**Background**

Owners of private liner pools want a clean pool without pushing a brush. An online brand needs a corded, tracked robot that cleans the floor, the walls and the waterline by itself. It ships by parcel, and buyers send back machines that arrive broken, leak or need a workshop for worn parts.

**Goals**

- Travel at 0.15 m/s or more, and change heading without help.
- Draw at least 12 m³/h of water through the filter.
- Hold at least 2.5 litres of debris, which stays inside when the robot is lifted out. Emptying needs no tools.
- Let the owner change worn scrubbing and running surfaces with one screwdriver.

**Constraints**

- Volume: 20,000 a year.
- Size: at most 470 mm wide, 400 mm long and 410 mm high, over everything, in any position of its carrying handle.
- Mass: at most 7.5 kg without cord.
- Lifting: the handle carries 200 N, the robot full of water.
- Supply: an existing poolside unit gives 24 V DC and 4.2 A, 100 W. Its floating cord is 8 mm thick, with two cores of 1.25 mm².
- Sealing: IP68 at 2 m depth, in chlorinated water and strong sun.
- Safety: a 5.6 mm child's-finger probe must not reach the pump's rotor through the outlet. With the filter taken out, a 12 mm test finger must not reach it from inside.
- Shipping: survive a 0.75 m drop in its carton.
- Maker: a plastics moulder with hand assembly. A mould may have four side slides at most, and the line does no shimming or adjusting.

---

**Staying down and climbing**

The robot has to be heavy enough to sink and light enough to climb. I aim for 2 to 3 N of weight under water, an estimate to be confirmed in a tank, and let the pump supply the grip. If the pump throws its water straight up out of the back, the reaction presses the robot onto whatever it stands on. At 12 m³/h through a 64 mm duct, the thrust is ρQ²/A = 1000 × 0.00333² / 0.00322 = 3.45 N. A grille narrows the exit and adds some. That is thin for a wall, so climbing goes on the test list.

Trapped air decides which way up the robot floats. Two sealed roller tubes of 50 mm bore and 278 mm length would lift about 5 N each, more than the whole weight in water. So they flood through six 4 mm holes in each end. The air sits high instead, in the motor block and in a carrying handle welded tight from two shells.

The filter could be a tray in the floor, but then dirt falls out on lifting. I choose a basket that lifts out of the top. Water enters through the floor, pushes up a rubber flap and leaves through mesh walls. The pump stands behind the basket, so nothing has to come off but a hinged lid. The basket is about 186 × 118 × 123 mm inside, 2.7 litres, and a sump between the roller arches brings it to about 3 litres. Four fingers under the lid hold it down and squeeze a foam gasket round the intake from 4 to 2.7 mm. A second flap drains the hull.

A finned roller lies across each end, on axles 260 mm apart. The fins reach 46 mm from the axle, which makes the robot 352 mm long. The rollers are 283 mm long, and with tracks and side brushes outside them the width is 419 mm. Longer rollers would still fit the limit, but they add mass.

**One motor for two tracks**

Two drive motors would steer like a tank. The pump takes 3.2 A and a drive motor 1 A, so a second one brings the total to 5.2 A against 4.2 A. It would also need another sealed shaft. I use one drive motor. For a new heading the robot rears up at a wall and stops or pulses the pump, so that it lifts off and drifts round. The outlet stands 18 mm off the centre line to help it turn. This gives no planned path, so coverage of the whole pool stays open; if tests show gaps, the robot needs a steering device.

The motor sits high, at the apex of the triangular track. Driving the track there is tempting, but the band wraps the apex by only 40°, about two teeth. A pinion, an idler gear and the right rear wheel take the torque instead, with 12, 35 and 33 teeth. The rear wheel holds the track over about 151°, or 14 teeth. The apex gets a free pulley. The rollers carry the torque across to the left track, and the tracks drive the front roller.

The ratio of 33/12 = 2.75 turns 110 rpm into 40 rpm, or 0.19 m/s at the fins. The track's band runs at a radius of only 36 mm, or 0.15 m/s, so fins and tracks slip against each other on the floor and the robot's speed lies between the two. The rated 1.5 N m becomes 4.1 N m, or 90 N at the fins before losses. That is far more than the weight in water, and leaves plenty for bending fins and dragging brushes. At the motor's 3 N m peak the pinion's tooth sees 3000/12 = 250 N. With a form factor of 0.33 its root takes 250/(9 × 2 × 0.33) = 42 MPa, which acetal, yielding at about 65 MPa, stands for short stalls. Side frame and cover hold the pinion at both ends, and a loose hexagon shaft joins it to the gearbox. The gearbox's bearings therefore see no tooth load, and the line need not align block and frame.

The tracks are moulded TPU loops, 1% shorter than their path. With 43 mm² of band and a modulus near 50 MPa, that gives about 21 N of tension without a tensioner. Two guide rollers a side press the track to the floor. Wheels, gears, pulleys and bushes are acetal, which runs in water without grease.

**Keeping water out of the block**

Both motors and the board share one sealed block, so there is one cord entry and one large seal. Nylon would swell and loosen the seats of the shaft seals, so tub and cover are PBT with 30% glass. At 2 m the pressure is 0.02 MPa. Even a plain plate as large as the block's plan sees about 0.4 × 0.02 × 122²/3.5² = 10 MPa. A 3 mm O-ring lies in a groove 2.3 mm deep, squeezed by 23%. Each shaft passes two 8 × 22 × 7 lip seals. The gearbox's four screws pass through the wall, so they carry O-rings under their heads.

The pump motor gives 0.2 N m × 293 rad/s = 59 W. Its three-bladed impeller of 61 mm has a 27 mm hub and a 46 mm pitch. Without slip it would move 2350 mm² × 46 mm × 46.7 turns/s = 5 l/s, or 18 m³/h, so the target leaves a third for slip. The impeller is glass-filled nylon. Ribs round its foot leave gaps of about 4 mm toward the inside, and the outlet grille leaves none over 5.2 mm.

The cord enters by an M16 gland. A clamp in the deck, whose ribs close to 7 mm on the 8 mm jacket, takes its pull, and the cord lies slack between the two. The three plugs on the board differ, so a swapped one makes no circuit.

**Skin, handle and moulds**

At 20,000 a year nearly every stiff piece earns an injection mould. Hull, top shell, frames and covers are ASA for the sun, with walls of about 3 mm, draft and few slides. The lid is polycarbonate, so the owner sees when to empty the basket. Basket and top screen are polypropylene, moulded round polyester mesh. Roller tubes are an ABS extrusion, whose groove holds wrap-round TPE skins. Screws are 316 stainless.

The 200 N lift puts 100 N on each of the handle's trunnions. The deck's rib holds it 8.3 mm from the leg, so the tube of 12 and 7.6 mm takes 830/142 = 6 MPa. From there the load runs through the deck's six screws into the shell, and through four 4.2 mm screws into the hull.

**Putting it together**

The block is built and leak-tested first, then screwed into the hull. The basket drops in, and the top follows with handle, lid, deck and duct already fitted. One side frame, both rollers and the other frame come next. Shaft, gears, wheels, tracks, covers and brushes go on from outside and come off the same way at home.

**Check against the brief**

- Speed: to be tested. Running free, the fins move at 0.19 m/s and the tracks at 0.15 m/s, and load slows both. Below 0.15 m/s it needs a faster gear motor.
- New heading, walls and waterline: to be tested. Wall grip is the weakest point: 2 to 3 N on 3.45 N of thrust needs a friction of 0.6 to 0.9, and more with the pump throttled. Wet tracks may not give it; if they slip, the robot needs more air, or a narrower outlet above the impeller at some cost in flow.
- Flow: to be tested, as the narrow grille and the close ribs cost some of it; 18 m³/h before slip. Their pressure loss must first be set against the impeller's head.
- Debris: volume and emptying met, about 3 litres against 2.5 and no tools. Whether the flap still shuts with grit or leaves on its seat is to be tested.
- Worn surfaces: met. Roller skins need no tool, and brushes and tracks need one screwdriver. The side cover has a 3.5 mm screw like the brushes, because a 2.9 mm screw has a smaller cross recess and would take a second screwdriver. A track that has grown slack is replaced, as nothing tightens it.
- Size: met, 419 of 470 mm wide, about 352 of 400 mm long with the handle back and 368 of 410 mm high with it upright.
- Mass: to be weighed; the budget is 6.5 kg.
- Lifting: to be tested. The trunnions see 6 MPa, which even tripled at the leg's sharp corner stays under ASA's yield of about 40 MPa, but the handle's weld and the screwed joints need a pull test.
- Supply: to be tested. At rated load the two motors take 3.2 + 1 = 4.2 A, all that the unit gives, and the board's 20 mA comes on top. So the controller must start them one after the other, the pump on a ramp and held to 3.1 A, as it could draw 6 A. When the drive peaks at 2 A, the pump is throttled to 4.1 − 2 = 2.1 A. That leaves it 2.1/3.2 = 66% of its torque, and about as much of its thrust.
- IP68: to be tested. Changing the drive's seals means taking out the gearbox screws, a workshop job like those behind today's returns, so their life must be proved first.
- Chlorine and sun: not shown. Acetal, seals, lid, tracks and skins need grades proved in both.
- Fingers: to be tested at the outlet, with 5.2 mm as drawn. Openings of 5.5 mm would leave only 0.1 mm, which a moulding's tolerance can use up; 5.2 mm leaves 0.4 mm, and the first mouldings are gauged. Inside to be tested: gaps of 10 mm would stop a 12 mm finger, but its tapered tip would enter them and might come near the blades. So the ribs stand 9° apart, and their gaps narrow from about 4 mm outside to 3.4 mm inside. The tip is about 4 mm thick at its end and should wedge there. No robot may ship until a test finger has shown that its tip stays off the blades.
- Drop: to be tested. A cradle catches the drive motor's can, but the 1 kg pump motor hangs on four screws. Their pull must be worked out from the carton's cushioning, which isn't designed yet.
- Volume and moulds: moulds met; the basket needs the most slides, one a wall, so four of the four allowed, and nothing is shimmed. Volume isn't shown until the assembly time is worked out.

design.py (build123d, millimetres) builds the pieces and their assembly, and ends with product, the parts list, where each made piece names the folder of its shop programs. Its other words: bodies: what moves as one, the first standing still; joins: how the copies of a body hold; joints: a tree, each at 0 in the pose drawn; after: joints that move first; holds_by: the pair that keeps a setting, or hand, or load; stops: copies that meet at the end of a range; couples: gears, screws, belts and cables; rolls: how it runs on the floor; cables: drawn only; order: each copy with the way it comes from, and how far; show: about six seconds of the product at work; comes_out: pulls right out; along: threaded on before the wire is fixed; limbs: a latch, tab or flap that bends as part of its piece; yearly: how many are made in a year; spec: the ratings, loads, sizes and flows of such a product; drives: what moves each axis. Part 1 of 3:

FILE: design.py
"""Corded, tracked pool cleaning robot: x along the rollers, front toward -y, floor at z = 0."""
import functools
import math
from itertools import accumulate

from build123d import *


WALL = 3
DRAFT = 0.6
PLAY = 0.2  # a side, between mouldings that move on each other
SHUT_OFF = 4  # degrees of lean where the halves of a mould shut on each other

# Axes; pairs are (y, z) for axes along x, and (x, y) for upright ones
AXLE_Z = 46
FRONT_AXLE, REAR_AXLE = (-130, AXLE_Z), (130, AXLE_Z)
AXLES = (FRONT_AXLE, REAR_AXLE)
APEX = (41, 106)
GUIDES = ((-51, 25.5), (0, 25.5))
PUMP = (-18, 101)
CORD = (52, 92)
HANDLE_PIVOT = (72, 238)
LID_HINGE = (55, 264.5)

# Tapping screws: boss, pilot hole and clearance hole by diameter
BOSS = {2.9: 6, 3.5: 7.5, 4.2: 9}
PILOT = {2.9: 2.3, 3.5: 2.8, 4.2: 3.3}
CLEAR = {2.9: 3.2, 3.5: 3.9, 4.2: 4.6}

# Side lines of the body: y and z of the crest, fall to the front and to the rear in degrees, radius of the crest
SLOPE = 16.2
SEAM = (62, 173, 15.5, 2.2, 150)
SHOULDER = (51, 251, SLOPE, 17.7, 142)
LID_LINE = (38, 265.3, SLOPE, 2, 130)
DECK_LINE = (55, 263, 2, 12.5, 60)
WAIST_Z = 90

# Half plans of the body, from the middle of the front to the middle of the rear
WAIST_PLAN = ((0, -157), (42, -156.5), (80, -154.5), (108, -148), (128, -136), (139, -118), (143, -91), (144, -48),
              (144, 0), (144, 49), (143, 93), (138, 122), (124, 145), (97, 157), (53, 159.5), (0, 160))
SEAM_PLAN = ((0, -166), (45, -165.5), (85, -163.5), (116, -158.5), (139, -146), (151, -124.5), (153.5, -95), (154, -50),
             (154, 0), (153, 50), (151, 95), (145, 126), (130, 151), (102, 165), (55, 169.5), (0, 170))
SHOULDER_PLAN = ((0, -143), (38, -142.5), (70, -141), (97, -136.5), (116.5, -125.5), (125, -105), (127, -78), (127.5, -40),
                 (127.5, 0), (127.5, 45), (127, 82), (122, 109), (110, 131), (86, 143.5), (46, 147.5), (0, 148))

# Hull
FLOOR_Z = 22
HULL_SIDE = 134  # the flat side behind each frame
ARCH_R = 49
FRAME_SEAT = 142.5
FRAME_SCREWS = ((-60, 64), (62, 38), (12, 94))
SHELL_SCREWS = ((-116, -92, 190), (116, -92, 190), (-117, 94, 212), (117, 94, 212))  # x, y, top of the tower, clear of the roller tubes
TOWER_STEP_Z = 100  # each tower's bore is wider below it
INTAKE_Y, INTAKE_W, INTAKE_L = -40, 130, 46  # outside of the neck
GASKET_W, GASKET_T, GASKET_SQUEEZE = 6, 4, 1.3
DRAIN_Y = 40
FLAP_W, FLAP_L, FLAP_T = 126, 44, 1.5
COLLAR_D, COLLAR_H = 6, 1.3  # a strip's collars take its screws' force and leave the flap 13% squeezed
FLAP_SCREWS = tuple((x, 16) for x in (-48, 0, 48))  # from the flap's middle
PORT_W, PORT_L, PORT_Y = 116, 26, -5  # the opening that a flap shuts

# Top shell, deck, outlet
OPENING, REBATE_W, REBATE_H = (-111, 111, -132, 36), 2.5, 1.2
RIM_SLOTS = ((16, -140), (72, -137.9))  # and their mirror images
HUMP = (-106.5, 106.5, 44, 144.5)
HUMP_FOOT, HUMP_FRONT_R, HUMP_R, HUMP_DRAFT = 222, 4, 32, 1.5
DECK_FRONT, DECK_INSET = 60, 2
CAP_X, CAP_T, CAP_SCREW_Y, CAP_HEEL_Y = 99.2, 2.4, 85.5, 101  # the ribs under the deck that hold the handle's trunnions down
DECK_SCREWS = ((-77, 68), (77, 68), (-78, 116), (78, 116), (-CAP_X, CAP_SCREW_Y), (CAP_X, CAP_SCREW_Y))
DECK_BOSS_H = 11
GRILLE_D, GRILLE_TOP, GRILLE_H, VANES, VANE_H = 73, 263, 18, 14, 9
FINGER_RING, FINGER_RING_H = (26.8, 29.8), 5  # sunk between the vanes, it leaves no opening over 5.2
GRILLE_TABS, TAB_W, TAB_BARB, TAB_Z, PRY_NOTCH = (97, 277), 8, 0.45, 2.4, 122
DUCT_D, DUCT_BORE, DUCT_FOOT = 68.6, 64, 222
DUCT_KEY_W, DUCT_KEY_TOP = 2.4, 248  # keeps the swirl from turning the grille
DUCT_EARS, DUCT_EAR_Z = ((-42.5, 0), (42.5, 0)), 242
CORD_D, CORD_GRIP_D, CORD_SEAT_Z = 8, 7, 251
CLAMP_W, CLAMP_L, CLAMP_H = 20, 26, 16  # below the seat, whose hole lets the cord's plug through
CLAMP_FLANGE, CLAMP_FLANGE_T, CLAMP_SCREW_Y, JAW_SCREW_Y = (26, 46), 3.5, 18.5, 9.7
CLAMP_MOUTHS = (4.75, -CLAMP_H), (6.25, CLAMP_FLANGE_T)  # radius and height of the cord's bed at its foot and at its bell

# Handle; outlines are (x, distance from the pivot)
HANDLE_LEAN, HANDLE_FORWARD, HANDLE_BACK = 30, 2, 48
HANDLE_T, HANDLE_WALL = 23, 2.2
WELD_STEP, DIRECTOR_W, DIRECTOR_H = 1.2, 0.6, 0.3  # step joint with an energy director
HANDLE_OUT = ((121, -20, 0), (123.5, 76, 110), (112, 111, 45), (93, 128, 5), (0, 130.5, 900))  # with the radius of each corner
HANDLE_IN = ((106, -30, 0), (105, 45, 200), (97.5, 95, 14), (0, 101.5, 500))
HANDLE_LEG_X, HANDLE_LEG_L, HANDLE_SEAM = 107.5, 40, 20  # the foot of each leg is thinner
HANDLE_HOLES = ((-73, 119), (-24, 122), (24, 122), (73, 119))
TRUNNION_D, TRUNNION_END = 12, 95
FRICTION_X, FRICTION_PAD, FRICTION_T, FRICTION_SQUEEZE = 100, (9, 11), 3, 0.8  # rubber under each trunnion
FRICTION_Z = HANDLE_PIVOT[1] - TRUNNION_D / 2 + FRICTION_SQUEEZE - FRICTION_T

# Lid and latch
LID_OPEN = 136.5  # it then leans on the handle
LID_FOOT_INSET, LID_TOP_INSET = 4.5, 13
LID_REAR, LID_WALL_Y = 49.5, 39
HOLD_DOWNS = tuple((x, y) for x in (-95, 95) for y in (-75, 5))
CATCH_GAP = 0.4  # under a barb that has caught
LID_STUDS = ((-41, -119), (41, -119))
LID_CUT = ((28, 244), (HUMP[2] - 1, 261), (LID_REAR - 0.2, 261.4), (LID_REAR, 275), (110, 275), (110, 225), (28, 225))
BARREL_X, BARREL_R, KNUCKLE_W, KNUCKLE_R, HINGE_PIN_D = 46, 4.6, 17, 3.5, 4.4
LATCH_W, LATCH_TOP, LATCH_REAR, LATCH_FRONT, TONGUE_W = 100, 227, -130.5, -150, 58
LATCH_SEAT_Z, LATCH_SEAT_T, LATCH_NOTCH, NOTCH_TOP = 224, 3.5, -129.4, 214
CATCH_Y, CATCH_Z, BARB, TONGUE_ROOT, TONGUE_T = -137, 198.5, 1.5, -134, 1.3  # the ledge in the shell, and the tongue that hooks under it
PAD_Y, PAD_W, PAD_L, PAD_TOP = -121, 44, 14, 233
PAD_SCREWS = ((-12, PAD_Y), (12, PAD_Y))

# Basket; plans are x0, x1, y0, y1
SCREEN_AT = (-47, 231)  # middle of the top screen's upper face
SCREEN_T, BASKET_WALL, MESH_T = 4, 2.2, 0.5
BASKET_FLOOR, BASKET_HEAD, SUMP_Z, COLLAR_Z = 100, 250, 45, 85
GASKET_Z = SUMP_Z + GASKET_SQUEEZE - GASKET_T
BASKET_LOW, BASKET_HIGH = (-93, 93, -112, 1), (-98, 98, -116, 19.5)
BASKET_CORNERS = (27, 8)  # front, rear
SUMP_FRONT = -75
RIM, RIM_CORNERS = (-100, 100, -74, 70.8), (30, 10)  # in the sloping plane of the rim
PANE_W, PANE_L, RIB_W = 46, 64, 5
SCREEN_OPEN = 121
SCREEN_HINGE, SCREEN_LUG_X = (75, 2), (80, 87)  # in the plane of the rim
CATCH_W, CATCH_ROOT, CATCH_FRONT, CATCH_T, CATCH_BARB = 22, 186, -121.6, 2, 2.2  # the tongue stands outside the basket's wall
NOSE_W, NOSE_END, LIP_H, LIP_T = 34, -81.5, 2.5, 1.5  # of the top screen
GRIP_POSTS, GRIP_DROP, GRIP_TRAVEL, GRIP_X, GRIP_T, GRIP_POST_D, GRIP_LEG = (-62, -2), 14, 32, 101, 3, 6, 13

# Tracks and what they run on
WHEEL_X, WHEEL_W = 157, 22
TRACK_W, TRACK_T, RIB_H, RIB_FOOT, RIB_TOP, TRACK_RIBS = 21.6, 2, 1, 3.2, 2, 91
TRACK_TEETH, TOOTH_H, TOOTH_FOOT, TOOTH_TIP = 111, 3, 4.6, 2
TRACK_STRETCH = 1.2  # a track is moulded this far inside its path, 1% short, and so runs with about 21 N of tension
WHEEL_R, PULLEY_R = 36, 20  # to the middle of the track's band
GUIDE_R = GUIDES[0][1] - RIB_H - TRACK_T / 2  # the guide rollers press the track down to the floor
GUIDE_POST_D, PULLEY_POST_D = 18, 13.6
POST_ROOT_R = 1  # the chamfer of what runs on a post clears it
FRAME_IN, FRAME_OUT = 143, 156
COVER_X = 179.3
COVER_SCREW, COVER_POST_X = (0, 62), 175
COVER_MARKS = ((-111, 82), (-5, 101), (39, 26), (78, 55))
FRAME_NOTCH, FRAME_SEAM_Y = (-8, 20, 104, 135), 24  # in the rim, ahead of the apex
WEB_Z = 8  # of a wheel, from its inner face
WHEEL_PEGS, WHEEL_PEG_DS = ((-8, 0), (8, 0)), (8, 10)  # unequal, so that a wheel goes on one way only
BRUSH_SCREWS, BRUSH_PEGS = ((0, -12), (0, 12)), ((-22, 0), (22, 0))
JOURNAL_D, BUSH_X, BUSH_D, BUSH_FLANGE = 30, 142.3, 35, 1.5
BUSH_RIBS, BUSH_RIB_D = 12, 1.6
HUB_R, HUB_H, TUFT_BED, BRUSH_WEB = 35.5, 6.5, (18, 31.6), 1.5  # the hub's rim is the track's outer flange
BRISTLE_L = 24
TUFTS = ((26, 28.6, 36), (20, 22.3, 26))  # number, radius at the root and at the tip

MODULE, PRESSURE_ANGLE, BACKLASH = 2, 20, 0.4
PINION_TEETH, PINION_SHIFT, IDLER_TEETH, WHEEL_TEETH = 12, 0.3, 35, 33
END_PLAY = 0.3
GEAR_X, GEAR_W = FRAME_OUT + END_PLAY, 9
PULLEY_X = GEAR_X + GEAR_W + END_PLAY
PINION_HUB_D, PINION_HUB_X = 18, 141
GATE_R, GATE_GROOVE_W, GATE_GROOVE_H = 15.5, 7, 0.6  # the idler gear's gate mark runs in a groove of the frame

# Rollers
ROLLER_HALF, TUBE_D, TUBE_WALL, ROLLER_FLANGE = 141.5, 56, 3, 2.5
ROLLER_VENTS = 6, 19.5, 4  # number, radius and diameter; the tubes flood, or the robot would float upside down
SKIN_L, SKIN_T, SKIN_STRETCH, SEAM_W = ROLLER_HALF, 2.3, 0.022, 1
DOVETAIL_MOUTH, DOVETAIL_FLOOR, DOVETAIL_H = 7, 9.4, 3.5  # the groove along a tube that takes both edges of its skins
KEY_W, KEY_H = 12, 3.6  # the rib behind that groove clocks the roller's ends to each other
FIN_ROWS, FIN_PITCH, FIN_SLANT = 18, 35.5, 16

# Motor block. Its air and the handle's leave the robot 2 to 3 N in water, with the lift above the weight
BLOCK = (-62, 95, 20.5, 143)  # inside, at the flange
BLOCK_WALL, BLOCK_R, FLANGE_Z, FLANGE_T, FLANGE_W = 3.5, 8, 132, 4, 13
TUB_LOW, TUB_HIGH, TUB_STEP_Y, HOOD_Z = 72, 100, 64, 180
RING_CORD, RING_OFFSET, GROOVE_W, GROOVE_H = 3, 3.4, 3.8, 2.3
GROOVE_Z = FLANGE_Z - GROOVE_H  # the tub's flange lies wholly under the groove's floor
EAR_Z = GROOVE_Z - FLANGE_T
BLOCK_SCREWS = (*((x, y) for x in (-44, 16, 77) for y in (11.5, 152)), (-71, 62), (-71, 104), (104, 82), (104, 120))
BLOCK_EARS = ((-83, 40), (-83, 125), (115, 66), (115, 133))  # the two on the drive's side have sockets for their towers
GEARBOX_X, GEARBOX_D, GEARBOX_L, CAN_L, GEARBOX_PCD = 91.5, 36, 39.5, 57, 28
PILOT_H = 2.5  # of both motors
SHAFT_D, MOTOR_HEX, MOTOR_SHAFT_END = 8, 6, 122
SOCKET_X, SOCKET_DEPTH, SHAFT_END, SHAFT_HEX = 112.5, 10, 163, 11  # the output shaft floats between gearbox and pinion
SEAT_D, SEAL_W = 22, 7  # H8 bore for two 8 x 22 x 7 lip seals (DIN 3760) with grease between them, and for the gearbox's pilot
SEAL_X, SEAT_X, SPOT_FACE_D = GEARBOX_X + PILOT_H, 110, GEARBOX_D + 0.6
SEALING_D, SEALING_L, SEALING_HEAD = 3, 25, (6, 2.4)  # the gearbox's screws pass the tub's wall, so they are sealing screws
SEALING_CORD, SEALING_GROOVE_D, SEALING_GROOVE_H = 0.8, 5, 0.6  # the O-ring under each of their heads
GUARD_PITCH = 9  # degrees between the vanes that keep fingers from the impeller
PUMP_FACE, PUMP_D, PUMP_L, PUMP_FLANGE_D, PUMP_FLANGE_T, PUMP_PCD, PUMP_PILOT = 205, 57, 91, 74, 8, 66, 18
SEAL_Z = PUMP_FACE + PILOT_H + 0.5
SEAT_Z = SEAL_Z + 2 * SEAL_W + 0.8
IMPELLER_Z, IMPELLER_D, IMPELLER_H, IMPELLER_HUB, IMPELLER_BORE, IMPELLER_FLAT = SEAT_Z + 1, 61, 16, 27, 6, 5.2
BLADES, BLADE_SPAN, BLADE_PITCH = 3, 90, 46
PUMP_SHAFT_L = IMPELLER_Z + IMPELLER_H - 2.2 - PUMP_FACE
BOARD_AT, BOARD_W, BOARD_L, BOARD_T = (53, 104, 112), 72, 68, 1.6
BLOCK_DOWELS = ((-14, 11.5), (46, 152))
GLAND = (-10, 38)  # well aside from the cord's clamp, so that the cord lies slack between them
# Plugs of supply (JST VH, two ways), drive (JST XA) and pump (JST VH, three ways): no lead makes a circuit on another's header
PLUGS, PLUG_PITCHES, PLUG_HOLES, PLUG_HS = ((-1, -12), (-20, -22), (-24, 2)), (3.96, 2.5, 7.92), (1.7, 0.95, 1.7), (16.5, 9.8, 16.5)
SUPPLY_PLUG, DRIVE_PLUG, PUMP_PLUG = range(3)
BOARD_HOLES = tuple((x, y) for x in (-31, 31) for y in (-29, 29))


def tan(degrees):
    return math.tan(math.radians(degrees))


def polar(r, degrees, centre=(0, 0)):
    return centre[0] + r * math.cos(math.radians(degrees)), centre[1] + r * math.sin(math.radians(degrees))


def level(line, y, drop=0):
    """Height of a side line at y; drop moves the line inward."""
    crest_y, crest_z, front, rear, r = line
    r -= drop
    turn = math.asin(min(max((y - crest_y) / r, -math.sin(math.radians(front))), math.sin(math.radians(rear))))
    return crest_z - drop - r * (1 - math.cos(turn)) - (y - crest_y - r * math.sin(turn)) * math.tan(turn)


@functools.cache
def under(line, drop=0):
    """All that lies below a side line, right across the robot."""
    crest_y, _, front, rear, r = line
    stations = (-260, crest_y - (r - drop) * math.sin(math.radians(front)), crest_y, crest_y + (r - drop) * math.sin(math.radians(rear)), 260)
    a, b, crest, c, d = ((y, level(line, y, drop)) for y in stations)
    with BuildPart() as below:
        with BuildSketch(Plane.YZ):
            with BuildLine():
                Polyline(b, a, (a[0], -60), (d[0], -60), d, c)
                ThreePointArc(c, crest, b)
            make_face()
        extrude(amount=240, both=True)
    return below.part


def ring(half, inset=0):
    """The whole plan from its half, moved inward by inset."""
    points = [Vector(p) for p in (*((-x, y) for x, y in half[:0:-1]), *half[:-1])]
    out = []
    for before, here, after in zip(points[-1:] + points, points, points[1:] + points[:1]):
        way = (here - before) / (here - before).length ** 2 + (after - here) / (after - here).length ** 2
        out.append(here + Vector(-way.Y, way.X).normalized() * inset)
    return out


def skin(low, high, planes):
    """The smooth wall whose straight lines join two rings of points, run on to two planes."""
    spacing = [0, *accumulate((b - a).length for a, b in zip(low, low[1:] + low[:1]))]
    ends = []
    for plane in planes:
        points = [a + (b - a) * ((plane.origin - a).dot(plane.z_dir) / (b - a).dot(plane.z_dir)) for a, b in zip(low, high)]
        ends.append(Wire([Edge.make_spline(points, periodic=True, parameters=spacing)]))
    return Solid.make_loft(ends, ruled=True)


def lifted(plan, line, inset):
    """A ring of the plan, each point at the height of the side line over its station."""
    return [Vector(p.X, p.Y, level(line, q.Y)) for p, q in zip(ring(plan, inset), ring(plan))]


def rounded(plan, radii, z=0, inset=0, least=0.3):
    """Rectangle x0, x1, y0, y1 at height z; radii: one, or those of the front and rear corners."""
    x0, x1, y0, y1 = plan
    front, rear = radii if isinstance(radii, tuple) else (radii, radii)
    with BuildSketch(Plane.XY.offset(z)) as sketch:
        with Locations(((x0 + x1) / 2, (y0 + y1) / 2)):
            Rectangle(x1 - x0 - 2 * inset, y1 - y0 - 2 * inset)
        fillet(sketch.vertices().group_by(Axis.Y)[0], max(front - inset, least))
        fillet(sketch.vertices().group_by(Axis.Y)[-1], max(rear - inset, least))
    return sketch.sketch


def around(x, y, w, l):
    return x - w / 2, x + w / 2, y - l / 2, y + l / 2


def between(first, second):
    """Straight-sided solid between two faces of the same form, their straight edges in pairs that share a plane."""
    first, second = first.face(), second.face()
    walls = [Face(Wire.make_polygon([a @ 0, a @ 1, b @ 1, b @ 0])) if a.geom_type == GeomType.LINE else Face.make_surface_from_curves(a, b)
             for a, b in zip(first.edges(), second.edges())]
    return Solid(Shell([first, *walls, second]))


def facet(corners):
    return Face(Wire.make_polygon(corners))


def drafted(corners, start, end, draft=DRAFT):
    """Prism on anticlockwise (x, y) corners from z = start to end, every side leaning in by the draft."""
    points, moved = [Vector(p) for p in corners], []
    for before, here, after in zip(points[-1:] + points, points, points[1:] + points[:1]):
        a, b = (here - before).normalized(), (after - here).normalized()
        moved.append(here + Vector(-a.Y - b.Y, a.X + b.X) * (abs(end - start) * tan(draft) / (1 + a.dot(b))))
    return between(facet([(p.X, p.Y, start) for p in points]), facet([(p.X, p.Y, end) for p in moved]))


def pad(plan, radii, start, end, inset=0, draft=DRAFT):
    """Rounded block from z = start to end; it narrows on the way by the draft, or widens if that is negative."""
    lost = abs(end - start) * tan(draft)
    if draft < 0:
        return pad(plan, radii, end, start, inset + lost, -draft)
    face = rounded(plan, radii, start, inset, lost + 0.2).face()
    if not draft:
        return Solid.extrude(face, (0, 0, end - start))
    return Solid.extrude_taper(face if end > start else -face, (0, 0, end - start), draft)


def pins(places, d, start, end, draft=DRAFT, on=Plane.XY, mode=Mode.ADD):
    """Round bosses on the part in hand: diameter d at start, narrowing toward end by the draft."""
    height = abs(end - start)
    stand = dict(rotation=(0 if end > start else 180, 0, 0), align=(Align.CENTER, Align.CENTER, Align.MIN), mode=mode)
    with Locations(*(on.location * Location((x, y, start)) for x, y in places)):
        if draft:
            Cone(d / 2, d / 2 - height * tan(draft), height, **stand)
        else:
            Cylinder(d / 2, height, **stand)


def holes(places, d, start, end, draft=DRAFT, on=Plane.XY):
    """Cored holes in the part in hand, their mouths at start."""
    pins(places, d, start, end, draft, on, Mode.SUBTRACT)


def sharp(shape, way, where=lambda middle: True):
    """A shape's sharp outside (1) or inside (-1) corners; where picks among them by their middles."""
    flanks = {}
    for face in shape.faces():
        for edge in face.edges():
            if edge.length and where(edge @ 0.5):
                flanks.setdefault(edge, []).append((face.normal_at(edge @ 0.5), edge % 0.5))
    return [edge for edge, ((first, along), *other) in flanks.items() if other and way * first.cross(other[0][0]).dot(along) > 0.3]


def roots(shape, z):
    """The round inside corners at which bosses and rims stand on a shape's floor at height z."""
    return [edge for edge in sharp(shape, -1, lambda middle: abs(middle.Z - z) < 0.01) if edge.is_closed]


def outline(points, on=Plane.XY):
    with BuildSketch(on) as sketch:
        with BuildLine():
            Polyline(*points, close=True)
        make_face()
    return sketch.sketch


def across(points, x0, x1, spread=0):
    """A (y, z) outline drawn from x0 to x1; with spread, its ends stand out by that angle toward the top."""
    top = max(z for _, z in points)
    ends = [[(x + way * (z - top) * tan(spread), y, z) for y, z in points] for x, way in ((x0, -1), (x1, 1))]
    return between(*map(facet, ends))


def bent(corners):
    """Closed outline, symmetric about x = 0, from the (x, y, radius) corners of its right half."""
    corners = [*corners, *((-x, y, r) for x, y, r in corners[::-1] if x)]
    with BuildSketch() as sketch:
        add(outline([(x, y) for x, y, _ in corners]))
        for x, y, r in corners:
            if r:
                fillet(sketch.vertices().sort_by_distance((x, y, 0))[0], r)
    return sketch.sketch


def turned(points):
    """Solid of revolution about z from (radius, z) corners."""
    return Solid.revolve(outline(points, Plane.XZ).face(), 360, Axis.Z)


def side(way, x=0, at=(0, 0), turn=0):
    """Plane on the right (1) or left (-1) side, x from the middle, facing out; its x axis stands turn above the rearward direction."""
    return Plane((way * x, *at), x_dir=(0, *polar(1, turn)), z_dir=(way, 0, 0))


@functools.cache
def triangle(wheel, apex, z=0, guide=None):
    """The outline round both wheels, the apex pulley and if need be the guide rollers, with these radii, drawn in (y, z)."""
    guides = [(Vector(centre), guide) for centre in GUIDES if guide]
    circles = [(Vector(FRONT_AXLE), wheel), *guides, (Vector(REAR_AXLE), wheel), (Vector(APEX), apex)]
    normals = []
    for (a, ra), (b, rb) in zip(circles, circles[1:] + circles[:1]):
        normals.append((b - a).normalized().rotate(Axis.Z, -math.degrees(math.acos((ra - rb) / (b - a).length))))
    with BuildSketch(Plane.XY.offset(z)) as sketch:
        with BuildLine():
            for k, (centre, r) in enumerate(circles):
                after, next_r = circles[(k + 1) % len(circles)]
                middle = (normals[k - 1] + normals[k]).normalized()
                ThreePointArc(centre + normals[k - 1] * r, centre + middle * r, centre + normals[k] * r)
                Line(centre + normals[k] * r, after + normals[k] * next_r)
        make_face()
    return sketch.sketch


def triangle_pad(grow, start, end, wheel_grow=None):
    """The track's triangle, grown beyond the middle of its band, from z = start to end with draft."""
    wheel, lost = WHEEL_R + (grow if wheel_grow is None else wheel_grow), abs(end - start) * tan(DRAFT)
    return Solid.make_loft([triangle(wheel, PULLEY_R + grow, start).wire(), triangle(wheel - lost, PULLEY_R + grow - lost, end).wire()], ruled=True)


# ---- Hull, shell and what sits on top

@functools.cache
def hull_body(inset=0):
    """The hull's outer form, or with inset the room in it, not yet cut at the seam."""
    waist = [Vector(p.X, p.Y, WAIST_Z) for p in ring(WAIST_PLAN, 1.05 * inset)]
    with BuildPart() as body:
        add(skin(waist, lifted(SEAM_PLAN, SEAM, 1.05 * inset), (Plane.XY.offset(WAIST_Z + inset), Plane.XY.offset(SEAM[1] + 6 + inset))))
        belly = REAR_AXLE[0] - 18
        add(pad((-HULL_SIDE - 4, HULL_SIDE + 4, -belly, belly), 4, WAIST_Z + 6, FLOOR_Z + inset, inset))
        # Arches over both rollers run out in a drafted wall
        for way in (-1, 1):
            r, centre = ARCH_R + inset, (way * REAR_AXLE[0], AXLE_Z)
            foot = polar(r, 90 + way * 87, centre)
            with BuildSketch(Plane.YZ):
                with Locations(centre):
                    Circle(r)
                add(outline((foot, (foot[0] - way * (foot[1] - 5) * tan(3), 5), (centre[0], 5), centre)))
            extrude(amount=200, both=True, mode=Mode.SUBTRACT)
        # Recesses for the side frames
        x, lean = HULL_SIDE - inset, FLOOR_Z * tan(DRAFT)
        for way in (-1, 1):
            recess = Plane.YZ.location * triangle_pad(6.5 + inset, way * 170, way * 120)
            add(recess.cut(across(((-200, 0), (200, 0), (200, 140), (-200, 140)), -x - lean, x + lean, DRAFT)), mode=Mode.SUBTRACT)
    return body.part


def flap_port(y, count, start, end):
    """The openings under a flap whose middle lies at y."""
    pitch = (PORT_W + WALL) / count
    return [pad(around((k - (count - 1) / 2) * pitch, y + PORT_Y, pitch - WALL, PORT_L), 3, start, end) for k in range(count)]


def make_hull():
    floor = FLOOR_Z + WALL
    neck = around(0, INTAKE_Y, INTAKE_W, INTAKE_L)
    with BuildPart() as hull:
        add(hull_body())
        fillet(sharp(hull.part, -1), WALL / 2)  # in the recesses, behind the frames
        add(under(SEAM), mode=Mode.INTERSECT)
        with BuildPart(mode=Mode.SUBTRACT) as room:
            add(hull_body(WALL))
            fillet(sharp(room.part, 1, lambda p: p.Z < SEAM[1]), WALL / 2)
        # Hollow towers carry the shell and the motor block
        with BuildPart():
            for x, y, top in SHELL_SCREWS:
                pins([(x, y)], 14.5, top + 2, 50, -1)
            pins(BLOCK_EARS, 13, EAR_Z - 12, FLOOR_Z, -1)
            pins(BLOCK_EARS, BOSS[4.2], EAR_Z - 12, EAR_Z)
            # Seats for the basket: ribs beside the intake and on the front arch
            for x in (-76, 76):
                add(pad(around(x, INTAKE_Y, 2, 56), 0.6, FLOOR_Z, SUMP_Z))
                add(pad(around(x * 0.6, -101, 2, 14), 0.6, 70, BASKET_FLOOR))
            add(below_hull(), mode=Mode.SUBTRACT)
        for x, y, top in SHELL_SCREWS:
            holes([(x, y)], 10, top - WALL, TOWER_STEP_Z, -1)
            holes([(x, y)], 10.6 + 2 * (top - WALL - TOWER_STEP_Z) * tan(1), TOWER_STEP_Z, 50, -1)
            holes([(x, y)], BOSS[4.2] + 0.4, top + 2, top, 5)
            holes([(x, y)], CLEAR[4.2], top, top - WALL, 0)
        holes(BLOCK_EARS, 8.4, EAR_Z - 12 - WALL, FLOOR_Z - 1, -1)
        holes(BLOCK_EARS, PILOT[4.2] + 0.1, EAR_Z, EAR_Z - 15, 0.5)
        # Intake neck with the ledge for its gasket, and the drain, in slots too narrow for the pump to suck its flap through
        add([pad(neck, 8, SUMP_Z + 10, GASKET_Z - 1, draft=-DRAFT), pad(neck, 8, GASKET_Z, floor - 1, -GASKET_W - 1, -DRAFT)])
        add([pad(neck, 8, SUMP_Z + 11, FLOOR_Z - 1, 2.2, -DRAFT), pad(neck, 8, GASKET_Z - 2.2, FLOOR_Z - 1, 1.2 - GASKET_W, -DRAFT)], mode=Mode.SUBTRACT)
        by_neck = lambda p: abs(p.X) < INTAKE_W / 2 + GASKET_W + 2 and abs(p.Y - INTAKE_Y) < INTAKE_L / 2 + GASKET_W + 2
        fillet(sharp(hull.part, -1, by_neck), 1.1)
        add(flap_port(DRAIN_Y, 7, floor + 1, FLOOR_Z - 1), mode=Mode.SUBTRACT)
        drain_screws = [(x, DRAIN_Y + y) for x, y in FLAP_SCREWS]
        pins(drain_screws, BOSS[2.9] + 0.4, floor - 1, floor + 9)
        holes(drain_screws, PILOT[2.9], FLOOR_Z, floor + 7, 0.5)
        # Bosses for the side frames, and the way in for the output shaft
        for way in (-1, 1):
            pins(FRAME_SCREWS, BOSS[4.2], way * (HULL_SIDE - 1.5), way * FRAME_SEAT, on=Plane.YZ)
            holes(FRAME_SCREWS, PILOT[4.2] + 0.1, way * FRAME_SEAT, way * (HULL_SIDE - 4), 0.5, Plane.YZ)
        holes([APEX], SHAFT_HEX + 5, HULL_SIDE + 2, HULL_SIDE - 4, on=Plane.YZ)
    return hull.part


@functools.cache
def below_hull():
    """All that lies under the middle of the hull's floor and arches."""
    with BuildPart() as below:
        with BuildSketch(Plane.YZ):
            with Locations(*AXLES):
                Circle(ARCH_R + WALL / 2)
            with Locations((0, (FLOOR_Z + WALL / 2) / 2)):
                Rectangle(340, FLOOR_Z + WALL / 2)
        extrude(amount=HULL_SIDE, both=True)
    return below.part


@functools.cache
def shell_body(inset=0):
    """The shell's outer form with its hump, or with inset the room in it, not yet cut at the seam."""
    low, high = lifted(SEAM_PLAN, SEAM, 1.06 * inset), lifted(SHOULDER_PLAN, SHOULDER, 1.06 * inset)
    with BuildPart() as body:
        add(skin(low, high, (Plane.XY.offset(108 - inset), Plane.XY.offset(SHOULDER[1] + 4))))
        add(under(SHOULDER, inset), mode=Mode.INTERSECT)
        if not inset:
            wall = body.faces().filter_by(GeomType.BSPLINE)[0]
            fillet([e for e in wall.edges() if e.bounding_box().min.Z > SEAM[1]], 2.5)
        with BuildPart():
            add(pad(HUMP, (HUMP_FRONT_R + 0.6 * inset, HUMP_R), HUMP_FOOT, DECK_LINE[1] + 2, inset, HUMP_DRAFT))
            add(under(DECK_LINE, WALL + inset), mode=Mode.INTERSECT)
    return body.part


def handle_pocket(way, grow=0):
    """Room for the foot of one handle leg and for its trunnion; the ends of the pocket are the handle's stops."""
    y, z = HANDLE_PIVOT
    r, top = HANDLE_T / 2 + PLAY + grow, DECK_LINE[1] + 8
    heel = polar(r, -HANDLE_BACK, HANDLE_PIVOT)
    toe = polar(r, 180 + HANDLE_FORWARD, HANDLE_PIVOT)
    floor = z - r - 0.5
    foot = ((toe[0] - (top - toe[1]) * tan(HANDLE_FORWARD), top), (toe[0] + (toe[1] - floor) * tan(HANDLE_FORWARD), floor),
            (heel[0] - (heel[1] - floor) * tan(HANDLE_BACK), floor), (heel[0] + (top - heel[1]) * tan(HANDLE_BACK), top))
    half = TRUNNION_D / 2 + PLAY + grow
    wide = half + (top - z + half) * tan(DRAFT)
    bed = FRICTION_Z - grow if grow else z - half
    saddle = ((y - wide, top), (y - half, bed), (y + half, bed), (y + wide, top))
    inner, outer = HUMP[1] - 0.1 - grow, HANDLE_OUT[0][0] + 1.8 + 0.4 * grow
    return [across(foot, *sorted((way * inner, way * outer)), DRAFT), across(saddle, *sorted((way * (TRUNNION_END - 1 - grow), way * (inner + 3))), DRAFT)]


def deck_boss_z(y):
    return round(level(DECK_LINE, y, WALL) - DECK_BOSS_H)


def cap_trench(way, grow=0):
    """Room in the shell for the tail of one of the deck's ribs."""
    plan = (way * CAP_X - CAP_T / 2 - PLAY, way * CAP_X + CAP_T / 2 + PLAY, HANDLE_PIVOT[0], CAP_HEEL_Y + 0.5)
    return pad(plan, 0.6, deck_boss_z(CAP_SCREW_Y) - 1.25 * grow, DECK_LINE[1], -grow, -DRAFT)


def make_shell():
    hinge_y, hinge_z = LID_HINGE
    with BuildPart() as shell:
        add(shell_body())
        with BuildPart(mode=Mode.SUBTRACT) as room:
            add(shell_body(WALL))
            fillet(sharp(room.part, 1, lambda p: p.Z > SEAM[1]), WALL / 2)
            # Walls stay round the handle's pockets, the wells for the deck's bosses and the screw bosses
            add([*handle_pocket(-1, WALL), *handle_pocket(1, WALL), cap_trench(-1, 0.8 * WALL), cap_trench(1, 0.8 * WALL)], mode=Mode.SUBTRACT)
            for x, y in DECK_SCREWS:
                holes([(x, y)], BOSS[3.5] + 4.8, deck_boss_z(y) - WALL, DECK_LINE[1], -DRAFT)
            for x, y, foot in SHELL_SCREWS:
                holes([(x, y)], BOSS[4.2] - 0.4, foot, level(SHOULDER, y) + 2, -0.5)
        add(under(SEAM), mode=Mode.SUBTRACT)
        add([*handle_pocket(-1), *handle_pocket(1), cap_trench(-1), cap_trench(1)], mode=Mode.SUBTRACT)
        for x in (-FRICTION_X, FRICTION_X):
            add(pad(around(x, HANDLE_PIVOT[0], *FRICTION_PAD), 0.8, FRICTION_Z, HANDLE_PIVOT[1], -PLAY, -DRAFT), mode=Mode.SUBTRACT)
        for x, y in DECK_SCREWS:
            holes([(x, y)], BOSS[3.5] + 0.3, deck_boss_z(y), DECK_LINE[1], -DRAFT)
            holes([(x, y)], CLEAR[3.5], deck_boss_z(y), deck_boss_z(y) - WALL, 0)
        for x, y, foot in SHELL_SCREWS:
            holes([(x, y)], PILOT[4.2] + 0.15, foot, min(level(SHOULDER, y) - 4, HANDLE_PIVOT[1]), 0.5)
        # Opening for the basket with its rebate, slots in the front rim, the catch for the latch, and the window under the deck
        add(pad(OPENING, (42, 8), SHOULDER[1] + 5, 196, draft=1), mode=Mode.SUBTRACT)
        with BuildPart(mode=Mode.SUBTRACT):
            add(pad((*OPENING[:3], OPENING[3] - 1), (42, 8), 196, SHOULDER[1] + 5, -REBATE_W, -DRAFT))
            add(under(SHOULDER, REBATE_H), mode=Mode.SUBTRACT)
        for x, y in RIM_SLOTS:
            add([pad(around(way * x, y, 7, 1.4), 0.6, level(SHOULDER, y) - 0.9, level(SHOULDER, y) + 1, draft=-2) for way in (-1, 1)], mode=Mode.SUBTRACT)
        add(pad(around(0, CATCH_Y - 1, TONGUE_W + 1, 4.4), 0.5, CATCH_Z + 1.6, CATCH_Z))
        add(across(((CATCH_Y, CATCH_Z - 1), (CATCH_Y, CATCH_Z + 1.2), (CATCH_Y - 2.4, CATCH_Z + 7), (OPENING[2] + 6, CATCH_Z + 9),
                    (OPENING[2] + 6, CATCH_Z - 1)),
                   -TONGUE_W / 2 - 1.5, TONGUE_W / 2 + 1.5, 1), mode=Mode.SUBTRACT)
        add(pad((-67, 69.5, DECK_FRONT + 3, 139), 6, DECK_LINE[1], 238), mode=Mode.SUBTRACT)
        # Saddles under the lid's hinge pins
        for way in (-1, 1):
            add(pad(around(way * (BARREL_X - 5), hinge_y, 8, 4), 0.6, DECK_LINE[1] - WALL - 1, hinge_z - HINGE_PIN_D / 2 - PLAY))
    return shell.part


def clamp_screws():
    return [(CORD[0], CORD[1] + way * CLAMP_SCREW_Y) for way in (-1, 1)]


def make_deck():
    hinge_y, hinge_z = LID_HINGE
    foot, slot = DECK_LINE[1] - WALL, HINGE_PIN_D / 2 + PLAY
    ears = [(PUMP[0] + x, PUMP[1] + y) for x, y in DUCT_EARS]
    with BuildPart() as deck:
        add(pad(HUMP, (HUMP_FRONT_R, HUMP_R), HUMP_FOOT, DECK_LINE[1] + 2, DECK_INSET, HUMP_DRAFT))
        add(under(DECK_LINE), mode=Mode.INTERSECT)
        with Locations((0, DECK_FRONT, DECK_LINE[1])):
            Box(240, 60, 60, align=(Align.CENTER, Align.MAX, Align.CENTER), mode=Mode.SUBTRACT)
        # Barrel over the lid's hinge pins
        with BuildSketch(Plane.YZ):
            with Locations(LID_HINGE):
                Circle(BARREL_R)
            add(outline(((hinge_y - BARREL_R, hinge_z), (hinge_y - BARREL_R - 0.1, foot - 1), (DECK_FRONT + 1, foot - 1), (DECK_FRONT + 1, foot + 2),
                         (hinge_y + BARREL_R, hinge_z))))
            with Locations(LID_HINGE):
                Circle(slot, mode=Mode.SUBTRACT)
            add(outline(((hinge_y - slot, hinge_z), (hinge_y - slot - 0.1, foot - 2), (hinge_y + slot + 0.1, foot - 2), (hinge_y + slot, hinge_z))),
                mode=Mode.SUBTRACT)
        extrude(amount=BARREL_X, both=True)
        # Round caps over the front screws
        with Locations(*(Location((x, y, level(DECK_LINE, y)), (-DECK_LINE[3], 0, 0)) for x, y in DECK_SCREWS[:2])):
            Cone(7.5, 6, 2.4)
        add(under(DECK_LINE, WALL), mode=Mode.SUBTRACT)
        # Honeycomb of dimples on both wings
        with Locations(*(Location((way * (x + 4 * (row % 2)), y, level(DECK_LINE, y)), (-DECK_LINE[3], 0, 0))
                         for way in (-1, 1) for row, y in enumerate(range(81, 110, 7)) for x in range(68, 96, 8))):
            with Locations((0, 0, 0.2)):
                Cone(1.8, 2.9, 1.6, mode=Mode.SUBTRACT)
        # Bosses, and the ribs that hold the handle's trunnions down
        front, rear = HANDLE_PIVOT[0] - TRUNNION_D / 2 + PLAY, HANDLE_PIVOT[0] + TRUNNION_D / 2 - PLAY
        seat, tail = HANDLE_PIVOT[1] + 4.5, deck_boss_z(CAP_SCREW_Y) + 0.3
        rib = ((front, level(DECK_LINE, front) - 1.5), (front + 0.2, seat), (rear - 0.1, seat), (rear, tail), (CAP_HEEL_Y - 0.1, tail),
               (CAP_HEEL_Y, level(DECK_LINE, CAP_HEEL_Y) - 1.5))
        with BuildPart():
            add([across(rib, x - CAP_T / 2, x + CAP_T / 2, DRAFT) for x in (-CAP_X, CAP_X)])
            holes([HANDLE_PIVOT], TRUNNION_D + 2 * PLAY, -HUMP[1], HUMP[1], 0, Plane.YZ)
        for x, y in DECK_SCREWS:
            pins([(x, y)], BOSS[3.5] - 0.1, deck_boss_z(y), level(DECK_LINE, y) - 1.5, -0.5)
            holes([(x, y)], PILOT[3.5] + 0.1, deck_boss_z(y), level(DECK_LINE, y) - 1.8, 0.5)
        pins(ears, BOSS[3.5] - 0.3, DUCT_EAR_Z, level(DECK_LINE, PUMP[1]) - 1.5, -0.5)
        holes(ears, PILOT[3.5] + 0.1, DUCT_EAR_Z, level(DECK_LINE, PUMP[1]) - 1.8, 0.5)
        # Hole for the outlet
        holes([PUMP], GRILLE_D + 2, DECK_LINE[1] + 1, 238)
        # Level seat for the cord's strain relief
        well = around(*CORD, *CLAMP_FLANGE)
        with BuildPart():
            add(pad(well, 4, CORD_SEAT_Z - WALL, DECK_LINE[1], -2.6, -1))
            add(under(DECK_LINE, 1), mode=Mode.INTERSECT)
        add(pad(well, 4, CORD_SEAT_Z, DECK_LINE[1] + 1, -0.4, -1), mode=Mode.SUBTRACT)
        pins(clamp_screws(), BOSS[3.5], CORD_SEAT_Z - WALL, CORD_SEAT_Z - 12.5)
        holes(clamp_screws(), PILOT[3.5] + 0.1, CORD_SEAT_Z, CORD_SEAT_Z - 11, 0.5)
        add(pad(around(*CORD, CLAMP_W, CLAMP_L), 2, CORD_SEAT_Z - WALL, CORD_SEAT_Z, -0.4, -2), mode=Mode.SUBTRACT)
    return deck.part


def make_strain_relief():
    """One of two equal halves, on the +x side of the cord, its flange on z = 0. Three ribs bite the cord's jacket, and a bell mouth eases its bend."""
    bore, grip, top, z = CORD_D / 2 + 0.05, CORD_GRIP_D / 2, CLAMP_FLANGE_T, -CLAMP_H / 2
    ribs = [corner for at in (-4, -8, -12) for corner in ((bore, at + 0.9), (grip, at + 0.25), (grip, at - 0.25), (bore, at - 0.9))]
    with BuildPart() as half:
        add(Plane.YZ.location * pad(around(0, top / 2, CLAMP_FLANGE[1], top), 0.4, 0, CLAMP_FLANGE[0] / 2, draft=0.5))
        add(pad(around(0, 0, *CLAMP_FLANGE), 4, -1, top + 1, -0.2, 0), mode=Mode.INTERSECT)
        pins([(0, 0)], CORD_D + 5.4, 1, -CLAMP_H, 0)
        add(Plane.YZ.location * pad((-CLAMP_L / 2, CLAMP_L / 2, -CLAMP_H + 0.3, 1), 1, 0, WALL))
        pins([(-JAW_SCREW_Y, z)], BOSS[2.9], 0, CLAMP_W / 2, on=Plane.YZ)
        split(bisect_by=Plane.YZ)
        foot, bell = CLAMP_MOUTHS
        add(turned(((0, top + 1), (bore + 2.6, top + 1), bell, (bore + 0.7, top - 1.5), (bore, top - 4), *ribs, (bore, 1 - CLAMP_H),
                    foot, (0, -CLAMP_H))), mode=Mode.SUBTRACT)
        holes([(JAW_SCREW_Y, z)], CLEAR[2.9], 0, WALL, 0, Plane.YZ)
        holes([(-JAW_SCREW_Y, z)], PILOT[2.9] + 0.1, 0, CLAMP_W / 2, 0.5, Plane.YZ)
        holes([(0, way * CLAMP_SCREW_Y) for way in (-1, 1)], CLEAR[3.5], 0, top, 0)
    return half.part


def make_duct():
    top, out, bore = GRILLE_TOP - VANE_H - DUCT_FOOT, DUCT_D / 2, DUCT_BORE / 2
    ear, bead = DUCT_EAR_Z - DUCT_FOOT, GRILLE_TOP - GRILLE_H + TAB_Z - DUCT_FOOT
    with BuildPart() as duct:
        with BuildSketch(Plane.XZ):
            Polygon((bore + 0.35, 3), (bore, top), (out - 0.7, top), (out + TAB_BARB, bead + 1.2), (out + TAB_BARB, bead), (out - 0.15, bead),
                    (out - 0.15, bead - TAB_Z), (out + 0.6, ear), (out + 0.3, 0), (bore + 1.6, 0), align=None)
        revolve(axis=Axis.Z)
        with BuildSketch(Plane.XY.offset(ear)):
            SlotCenterToCenter(2 * DUCT_EARS[1][0], 11)
            Circle(out - 1, mode=Mode.SUBTRACT)
        extrude(amount=-WALL)
        add(pad((-out - 2.8, 1 - out, -DUCT_KEY_W / 2, DUCT_KEY_W / 2), 0.5, ear - 1, DUCT_KEY_TOP - DUCT_FOOT))
        holes(DUCT_EARS, CLEAR[3.5], ear, ear - WALL, 0)
    return duct.part


def vane(start, half, z):
    """Section of one swept vane of the grille, from radius start out to the skirt."""
    end, sweep = GRILLE_D / 2 - 1, 1.7  # degrees a millimetre
    flanks = [[polar(r, sweep * r + way * math.degrees(half * math.hypot(1 / r, math.radians(sweep)))) for r in (start, (start + end) / 2, end)]
              for way in (-1, 1)]
    with BuildSketch(Plane.XY.offset(z)) as sketch:
        with BuildLine():
            ThreePointArc(*flanks[0])
            Line(flanks[0][-1], flanks[1][-1])
            ThreePointArc(*flanks[1][::-1])
            Line(flanks[1][0], flanks[0][0])
        make_face()
    return sketch.sketch


def grille_notches():
    """In the skirt: for the duct's key, for a screwdriver, and on both sides of each tab."""
    r = GRILLE_D / 2
    notch = lambda y, width, top: pad(around(r, y, 6, width), 0.3, top, -1, draft=-SHUT_OFF)
    slits = [Rot(0, 0, turn) * notch(way * (TAB_W / 2 + 1.1), 1, GRILLE_H - VANE_H) for turn in GRILLE_TABS for way in (-1, 1)]
    return [Rot(0, 0, 180) * notch(0, DUCT_KEY_W + PLAY, DUCT_KEY_TOP + 0.5 - GRILLE_TOP + GRILLE_H), Rot(0, 0, PRY_NOTCH) * notch(0, 7.5, 5), *slits]


def make_grille():
    r, low = GRILLE_D / 2, GRILLE_H - VANE_H
    grip = DUCT_D / 2
    with BuildPart() as grille:
        add(turned(((grip + 0.75, 0), (r + 0.25, 0), (r - 0.1, GRILLE_H - 0.5), (r - 0.5, GRILLE_H), (grip + 1.2, GRILLE_H), (grip + 1.2, low), (grip + 0.55, low))))
        # Two tabs of the skirt snap under the duct's bead; a screwdriver in the notch beside the rear tab pries the grille off
        with BuildPart():
            add(turned(((grip + 1, 0.2), (grip + 1, TAB_Z - 0.1), (grip, TAB_Z - 0.1), (grip, TAB_Z - 0.6))))
            add([Rot(0, 0, turn) * pad(around(r, 0, 8, TAB_W - 1), 0.3, -1, low) for turn in GRILLE_TABS], mode=Mode.INTERSECT)
        add(grille_notches(), mode=Mode.SUBTRACT)
        lost, (inner, outer) = VANE_H * tan(1.2), FINGER_RING
        with BuildPart() as lattice:
            add(turned(((grip + 0.65, low), (r - 0.6, low), (r - 0.6, GRILLE_H), (grip + 0.75, GRILLE_H))))
            add(turned(((20, low), (21.6, low), (21.6 - lost, GRILLE_H), (20 + lost, GRILLE_H))))
            add(turned(((0, GRILLE_H - 2), (4, GRILLE_H - 2), (4.2, low), (6, low), (6 - lost, GRILLE_H), (0, GRILLE_H))))
            blades = [extrude(vane(start, 0.95, low), amount=VANE_H, dir=(0, 0, 1), taper=1.2, mode=Mode.PRIVATE) for start in (5.2, 11.1)]
            # Every second vane stops short of the hub
            add([blades[k % 2].rotate(Axis.Z, k * 360 / VANES) for k in range(VANES)])
            fillet(sharp(lattice.part, -1, lambda p: math.hypot(p.X, p.Y) > 5), 0.8)
        add(turned(((inner, low), (outer, low), (outer - 0.5, low + FINGER_RING_H), (inner + 0.5, low + FINGER_RING_H))))
    return grille.part


@functools.cache
def handle_body(inset=0):
    """Half of the handle, x across and y up from the pivot, split at z = 0; with inset, the room in it."""
    height, foot = HANDLE_T / 2 - inset, -HANDLE_T
    with BuildPart() as body:
        with BuildSketch():
            add(offset(bent(HANDLE_OUT), -inset, mode=Mode.PRIVATE) if inset else bent(HANDLE_OUT))
        extrude(amount=height, taper=3)
        fillet(body.edges().group_by(Axis.Z)[-1].filter_by(lambda e: e.center().Y > 0), HANDLE_WALL / 2 if inset else 2.5)
        # The hand's opening is fully round on the inside
        with BuildSketch(mode=Mode.PRIVATE) as opening:
            add(bent(HANDLE_IN))
            if inset:
                offset(amount=inset)
        extrude(opening.sketch, amount=height, mode=Mode.SUBTRACT)
        rim = body.edges().group_by(Axis.Z)[-1].filter_by(lambda e: opening.sketch.wire().distance_to(e @ 0.5 - Vector(0, 0, height)) < 0.01)
        fillet(rim, HANDLE_T / 2 - 0.5 - inset)
        add(pad((-HANDLE_LEG_X - inset, HANDLE_LEG_X + inset, foot - 10, HANDLE_LEG_L + inset), 1 + inset, -1, height + 1, draft=-1), mode=Mode.SUBTRACT)
        with BuildSketch(Plane.YZ):
            with Locations((foot / 2, 0)):
                Rectangle(-foot, 2 * HANDLE_T)
            Circle(height, mode=Mode.SUBTRACT)
        extrude(amount=130, both=True, mode=Mode.SUBTRACT)
    return body.part

def handle_shell(front):
    """Both shells meet on four posts and a step joint: the front one has the sockets, the rebate and a row of holes, the rear one the pegs and the lip."""
    posts = [(way * x, y) for way in (-1, 1) for x, y in ((48, 115), (111, 70))]
    with BuildPart() as shell:
        add(handle_body())
        for way in (-1, 1):
            pins([(0, 0)], TRUNNION_D, way * TRUNNION_END, way * (HANDLE_LEG_X + 1.5), 0, Plane.YZ)
        split(bisect_by=Plane.XY)
        edge = shell.faces().sort_by(Axis.Z)[0].outer_wire()
        inside = lambda inset: Face(edge.offset_2d(-inset))
        with BuildPart(mode=Mode.SUBTRACT):
            add(handle_body(HANDLE_WALL))
            for way in (-1, 1):
                pins([(0, 0)], TRUNNION_D - 2 * HANDLE_WALL, way * (TRUNNION_END + HANDLE_WALL), way * (HANDLE_LEG_X + 4), 0, Plane.YZ)
            holes(posts, 5.6 if front else 3.8, 0, HANDLE_T / 2, -DRAFT)
            if front:  # the holes end in bosses, so that the welded handle is a float
                holes(HANDLE_HOLES, 6, HANDLE_T / 2 - 5.8, HANDLE_T / 2, -DRAFT)
        if front:
            with BuildPart(mode=Mode.SUBTRACT):
                extrude(inside(HANDLE_WALL / 2), amount=WELD_STEP + DIRECTOR_H, dir=(0, 0, 1))
                holes(posts, 7, 0, WELD_STEP + DIRECTOR_H, 0)
            split(bisect_by=Plane.XY.offset(DIRECTOR_H))  # this gap closes as the energy director melts
            holes(posts, 2.7, 0, HANDLE_T / 2 - 3.5)
            holes(HANDLE_HOLES, 2.6, HANDLE_T / 2 + 0.5, HANDLE_T / 2 - 4)
        else:
            joint = shell.faces().group_by(Axis.Z)[0].sort_by(SortBy.AREA)[-1]
            extrude(joint & inside(HANDLE_WALL / 2 + 0.05), amount=WELD_STEP, dir=(0, 0, -1))
            # The energy director runs all round the lip and bears on the rebate's floor
            middle = 0.75 * HANDLE_WALL
            foot, tip = ([inside(middle + way * half).moved(Pos(0, 0, z)) for way in (-1, 1)]
                         for half, z in ((DIRECTOR_W / 2, -WELD_STEP), (DIRECTOR_W / 5, -WELD_STEP - DIRECTOR_H)))
            add(between(foot[0], tip[0]).cut(between(foot[1], tip[1])))
            pins(posts, 2.5, 0, -3, 2)
        # Fine seam across the foot of each leg
        with BuildPart(mode=Mode.SUBTRACT):
            add(pad(around(0, HANDLE_SEAM, 260, 0.8), 0.3, 0, HANDLE_T / 2 + 1, draft=-DRAFT))
            add(handle_body(0.3), mode=Mode.SUBTRACT)
    return shell.part


def make_handle_front():
    return handle_shell(True)


def make_handle_rear():
    return handle_shell(False)


def make_friction_pad():
    with BuildPart() as rubber:
        with BuildSketch():
            RectangleRounded(*FRICTION_PAD, 1)
        extrude(amount=FRICTION_T)
    return rubber.part


@functools.cache
def lid_body(inset=0):
    """The lid's outer form, or with inset the room under it, not yet cut at its foot and its rear."""
    plan = (*SHOULDER_PLAN[:10], (120, 78), (80, 92), (0, 94))
    low = Plane((0, plan[0][1], level(SHOULDER, plan[0][1]) - 8 - inset), x_dir=(1, 0, 0), z_dir=(0, -tan(SLOPE), 1))
    with BuildPart() as body:
        add(skin(lifted(plan, SHOULDER, LID_FOOT_INSET + 1.15 * inset), lifted(plan, LID_LINE, LID_TOP_INSET + 1.15 * inset), (low, low.offset(29 + inset))))
        add(under(LID_LINE, inset), mode=Mode.INTERSECT)
        if inset in (0, WALL):
            fillet(sharp(body.part, 1, lambda p: abs(p.Z - level(LID_LINE, p.Y, inset)) < 0.01), WALL / 2 if inset else 2.5)
        # Raised middle panel
        with BuildPart():
            add(pad((-73, 73, -110, 62), (30, 2), 222, 270, inset, 0))
            add(under(LID_LINE, inset - 1.2), mode=Mode.INTERSECT)
            add(under(LID_LINE, inset + 1), mode=Mode.SUBTRACT)
    return body.part


def make_lid():
    hinge_y, hinge_z = LID_HINGE
    seat = (-PAD_W / 2 - 1, PAD_W / 2 + 1, LATCH_NOTCH + 1.9, PAD_Y + PAD_L / 2 + 1)
    with BuildPart() as lid:
        add(lid_body())
        add(lid_body(WALL), mode=Mode.SUBTRACT)
        add(under(SHOULDER), mode=Mode.SUBTRACT)
        # Rib round the basket's screen; it returns to the front on both sides of the latch
        with BuildPart():
            rib = (-98, 98, -117, 36)
            add(pad(rib, (34, 2), 205, 270, draft=0))
            add(pad(rib, (34, 2), 205, 270, 1.6, 0), mode=Mode.SUBTRACT)
            add(pad((-LATCH_W / 2 - 3, LATCH_W / 2 + 3, -130, -100), 1, 205, 270, draft=0), mode=Mode.SUBTRACT)
            add(pad((-110, 110, 30, 40), 1, 205, 270, draft=0), mode=Mode.SUBTRACT)
            add([pad(around(way * (LATCH_W / 2 + 2.6), rib[2] - 4.9, 1.6, 13), 0.3, 205, 270, draft=0) for way in (-1, 1)])
            add(under(LID_LINE, 1), mode=Mode.INTERSECT)
            add(under(LID_LINE, WALL + 2.1), mode=Mode.SUBTRACT)
        # Rear edge: the skirts end on a slant
        add(across(LID_CUT, -140, 140), mode=Mode.SUBTRACT)
        # A wall across the rear keeps the pump from drawing water past the basket
        with BuildPart():
            add(pad(around(0, LID_WALL_Y, 228, 2), 0.6, LID_LINE[1], level(SHOULDER, LID_WALL_Y + 1) + PLAY))
            add(lid_body(1), mode=Mode.INTERSECT)
        # Four fingers press the top screen on the basket's rim, and the basket on the intake's gasket
        with BuildPart():
            add([pad(around(x, y, 8.4, 2), 0.6, level(LID_LINE, y) - 1.5, rim_z(y)) for x, y in HOLD_DOWNS])
            split(bisect_by=RIM_PLANE.offset(SCREEN_T))
        # Hinge knuckles, their pins pointing inward
        for way in (-1, 1):
            start = way * (BARREL_X + 0.3)
            with BuildSketch(Plane.YZ.offset(start)):
                with Locations(LID_HINGE):
                    Circle(KNUCKLE_R)
                add(outline(((LID_REAR - 2, hinge_z - 1.5), (hinge_y, hinge_z - 1.5), (hinge_y, hinge_z + 1.5), (LID_REAR - 2, hinge_z + 0.4))))
            extrude(amount=way * KNUCKLE_W)
            pins([LID_HINGE], HINGE_PIN_D, start, start - way * 9, 0, Plane.YZ)
        # Level seat for the latch
        add(pad(seat, 2, LATCH_SEAT_Z, LATCH_SEAT_Z - LATCH_SEAT_T))
        add(pad(seat, 2, LATCH_SEAT_Z, LATCH_SEAT_Z + 6, 0.8, -2), mode=Mode.SUBTRACT)
        holes(PAD_SCREWS, CLEAR[2.9], LATCH_SEAT_Z, LATCH_SEAT_Z - 5)
        # Dimple in the middle
        with Locations(Location((0, -50, level(LID_LINE, -50, -1.2)), (SLOPE, 0, 0))):
            Cone(7.5, 5.5, 1.6)
            with Locations((0, 0, 0.4)):
                Cone(1.5, 3.6, 1.2, mode=Mode.SUBTRACT)
        # Two studs behind the latch
        with Locations(*(Location((x, y, level(LID_LINE, y, 0.3)), (SLOPE, 0, 0)) for x, y in LID_STUDS)):
            Cone(3.2, 1.8, 1.8, align=(Align.CENTER, Align.CENTER, Align.MIN))
        # Notch for the latch
        add(pad((-LATCH_W / 2 - 0.4, LATCH_W / 2 + 0.4, -160, LATCH_NOTCH), 0.5, 195, 230, draft=-DRAFT), mode=Mode.SUBTRACT)
        add(pad((-LATCH_W / 2, LATCH_W / 2, -160, LATCH_NOTCH + 4), 0.5, 195, NOTCH_TOP, draft=0), mode=Mode.SUBTRACT)
    return lid.part


def make_latch():
    under_z, rim, neck, hook = LATCH_SEAT_Z, level(SHOULDER, CATCH_Y), CATCH_Y + 0.3, CATCH_Z - CATCH_GAP
    front, rear = (LATCH_REAR - 1.2, under_z + 0.5), (LATCH_REAR + 0.4, under_z + 0.5)
    with BuildPart() as latch:
        # Paddle, thinning to its front edge, and the tab that is screwed to the lid
        with BuildSketch(Plane.XY.offset(under_z)):
            add(rounded((-LATCH_W / 2, LATCH_W / 2, LATCH_FRONT, LATCH_REAR + 0.5), (13, 0.5)))
            add(rounded((-PAD_W / 2 + 1, PAD_W / 2 - 1, LATCH_REAR - 2, PAD_Y + 5), (0.5, 3)))
            with Locations(*((x, y + 3) for x, y in PAD_SCREWS)):
                SlotCenterToCenter(6, BOSS[2.9] + 0.4, 90, mode=Mode.SUBTRACT)
        extrude(amount=LATCH_TOP - under_z)
        fillet(latch.edges().group_by(Axis.Z)[-1].filter_by(lambda e: e.center().Y < LATCH_FRONT + 13), 1)
        add(across(((LATCH_FRONT - 1, under_z + 1), (LATCH_REAR - 2, under_z), (LATCH_FRONT - 1, under_z - 1)), -60, 60), mode=Mode.SUBTRACT)
        # Outer legs stand on the shell's rim; the tongue between them hooks under it
        leg = (front, (CATCH_Y - 0.8, rim + 2), (CATCH_Y - 1.9, rim + 1.6), (CATCH_Y - 1.9, rim + 0.4), (CATCH_Y - 1.2, rim + 0.4), (CATCH_Y + 0.8, rim + 1), rear)
        for way in (-1, 1):
            add(across(leg, *sorted((way * (TONGUE_W / 2 + 1.6), way * (LATCH_W / 2 - 0.3))), DRAFT))
        tongue = ((TONGUE_ROOT - TONGUE_T, under_z + 0.5), (neck, hook), (CATCH_Y - BARB, hook), (CATCH_Y - BARB, hook - 0.7),
                  (neck + 0.3, CATCH_Z - 4.5), (neck + TONGUE_T - 0.2, CATCH_Z - 4.5), (TONGUE_ROOT, under_z + 0.5))
        add(across(tongue, -TONGUE_W / 2, TONGUE_W / 2, DRAFT))
        # Two small lands just over the rim
        add([Plane.XZ.location * pad(around(way * (TONGUE_W / 2 - 7), rim + 2, 9, 2.4), 0.5, -CATCH_Y - 1.1, -CATCH_Y + 0.5, draft=2) for way in (-1, 1)])
        with Locations((0, LATCH_REAR - 5.5, LATCH_TOP + 3.2)):
            Sphere(4, mode=Mode.SUBTRACT)
    return latch.part


def make_latch_pad():
    screws, height = [(x, 0) for x, _ in PAD_SCREWS], PAD_TOP - LATCH_TOP
    with BuildPart() as button:
        with BuildSketch(Plane.XY.offset(height - 2.2)):
            SlotOverall(PAD_W, PAD_L)
        extrude(amount=2.2)
        fillet(button.edges().group_by(Axis.Z)[-1], 1)
        add(pad(around(0, 0, PAD_W - 13, 8), 3.5, height - 2, 0))
        add(pad(around(0, 0, 17, 5), 1, 0, height - 2.2), mode=Mode.SUBTRACT)
        pins(screws, BOSS[2.9], 0, LATCH_SEAT_Z - LATCH_TOP + 0.05)
        holes(screws, PILOT[2.9], LATCH_SEAT_Z - LATCH_TOP + 0.05, height - 1.6, 0.5)
    return button.part


# ---- Filter basket

RIM_PLANE = Plane((0, SCREEN_AT[0], SCREEN_AT[1] - SCREEN_T / math.cos(math.radians(SLOPE))), x_dir=(1, 0, 0), z_dir=(0, -tan(SLOPE), 1))


def rim_z(y):
    return RIM_PLANE.origin.Z + (y - SCREEN_AT[0]) * tan(SLOPE)
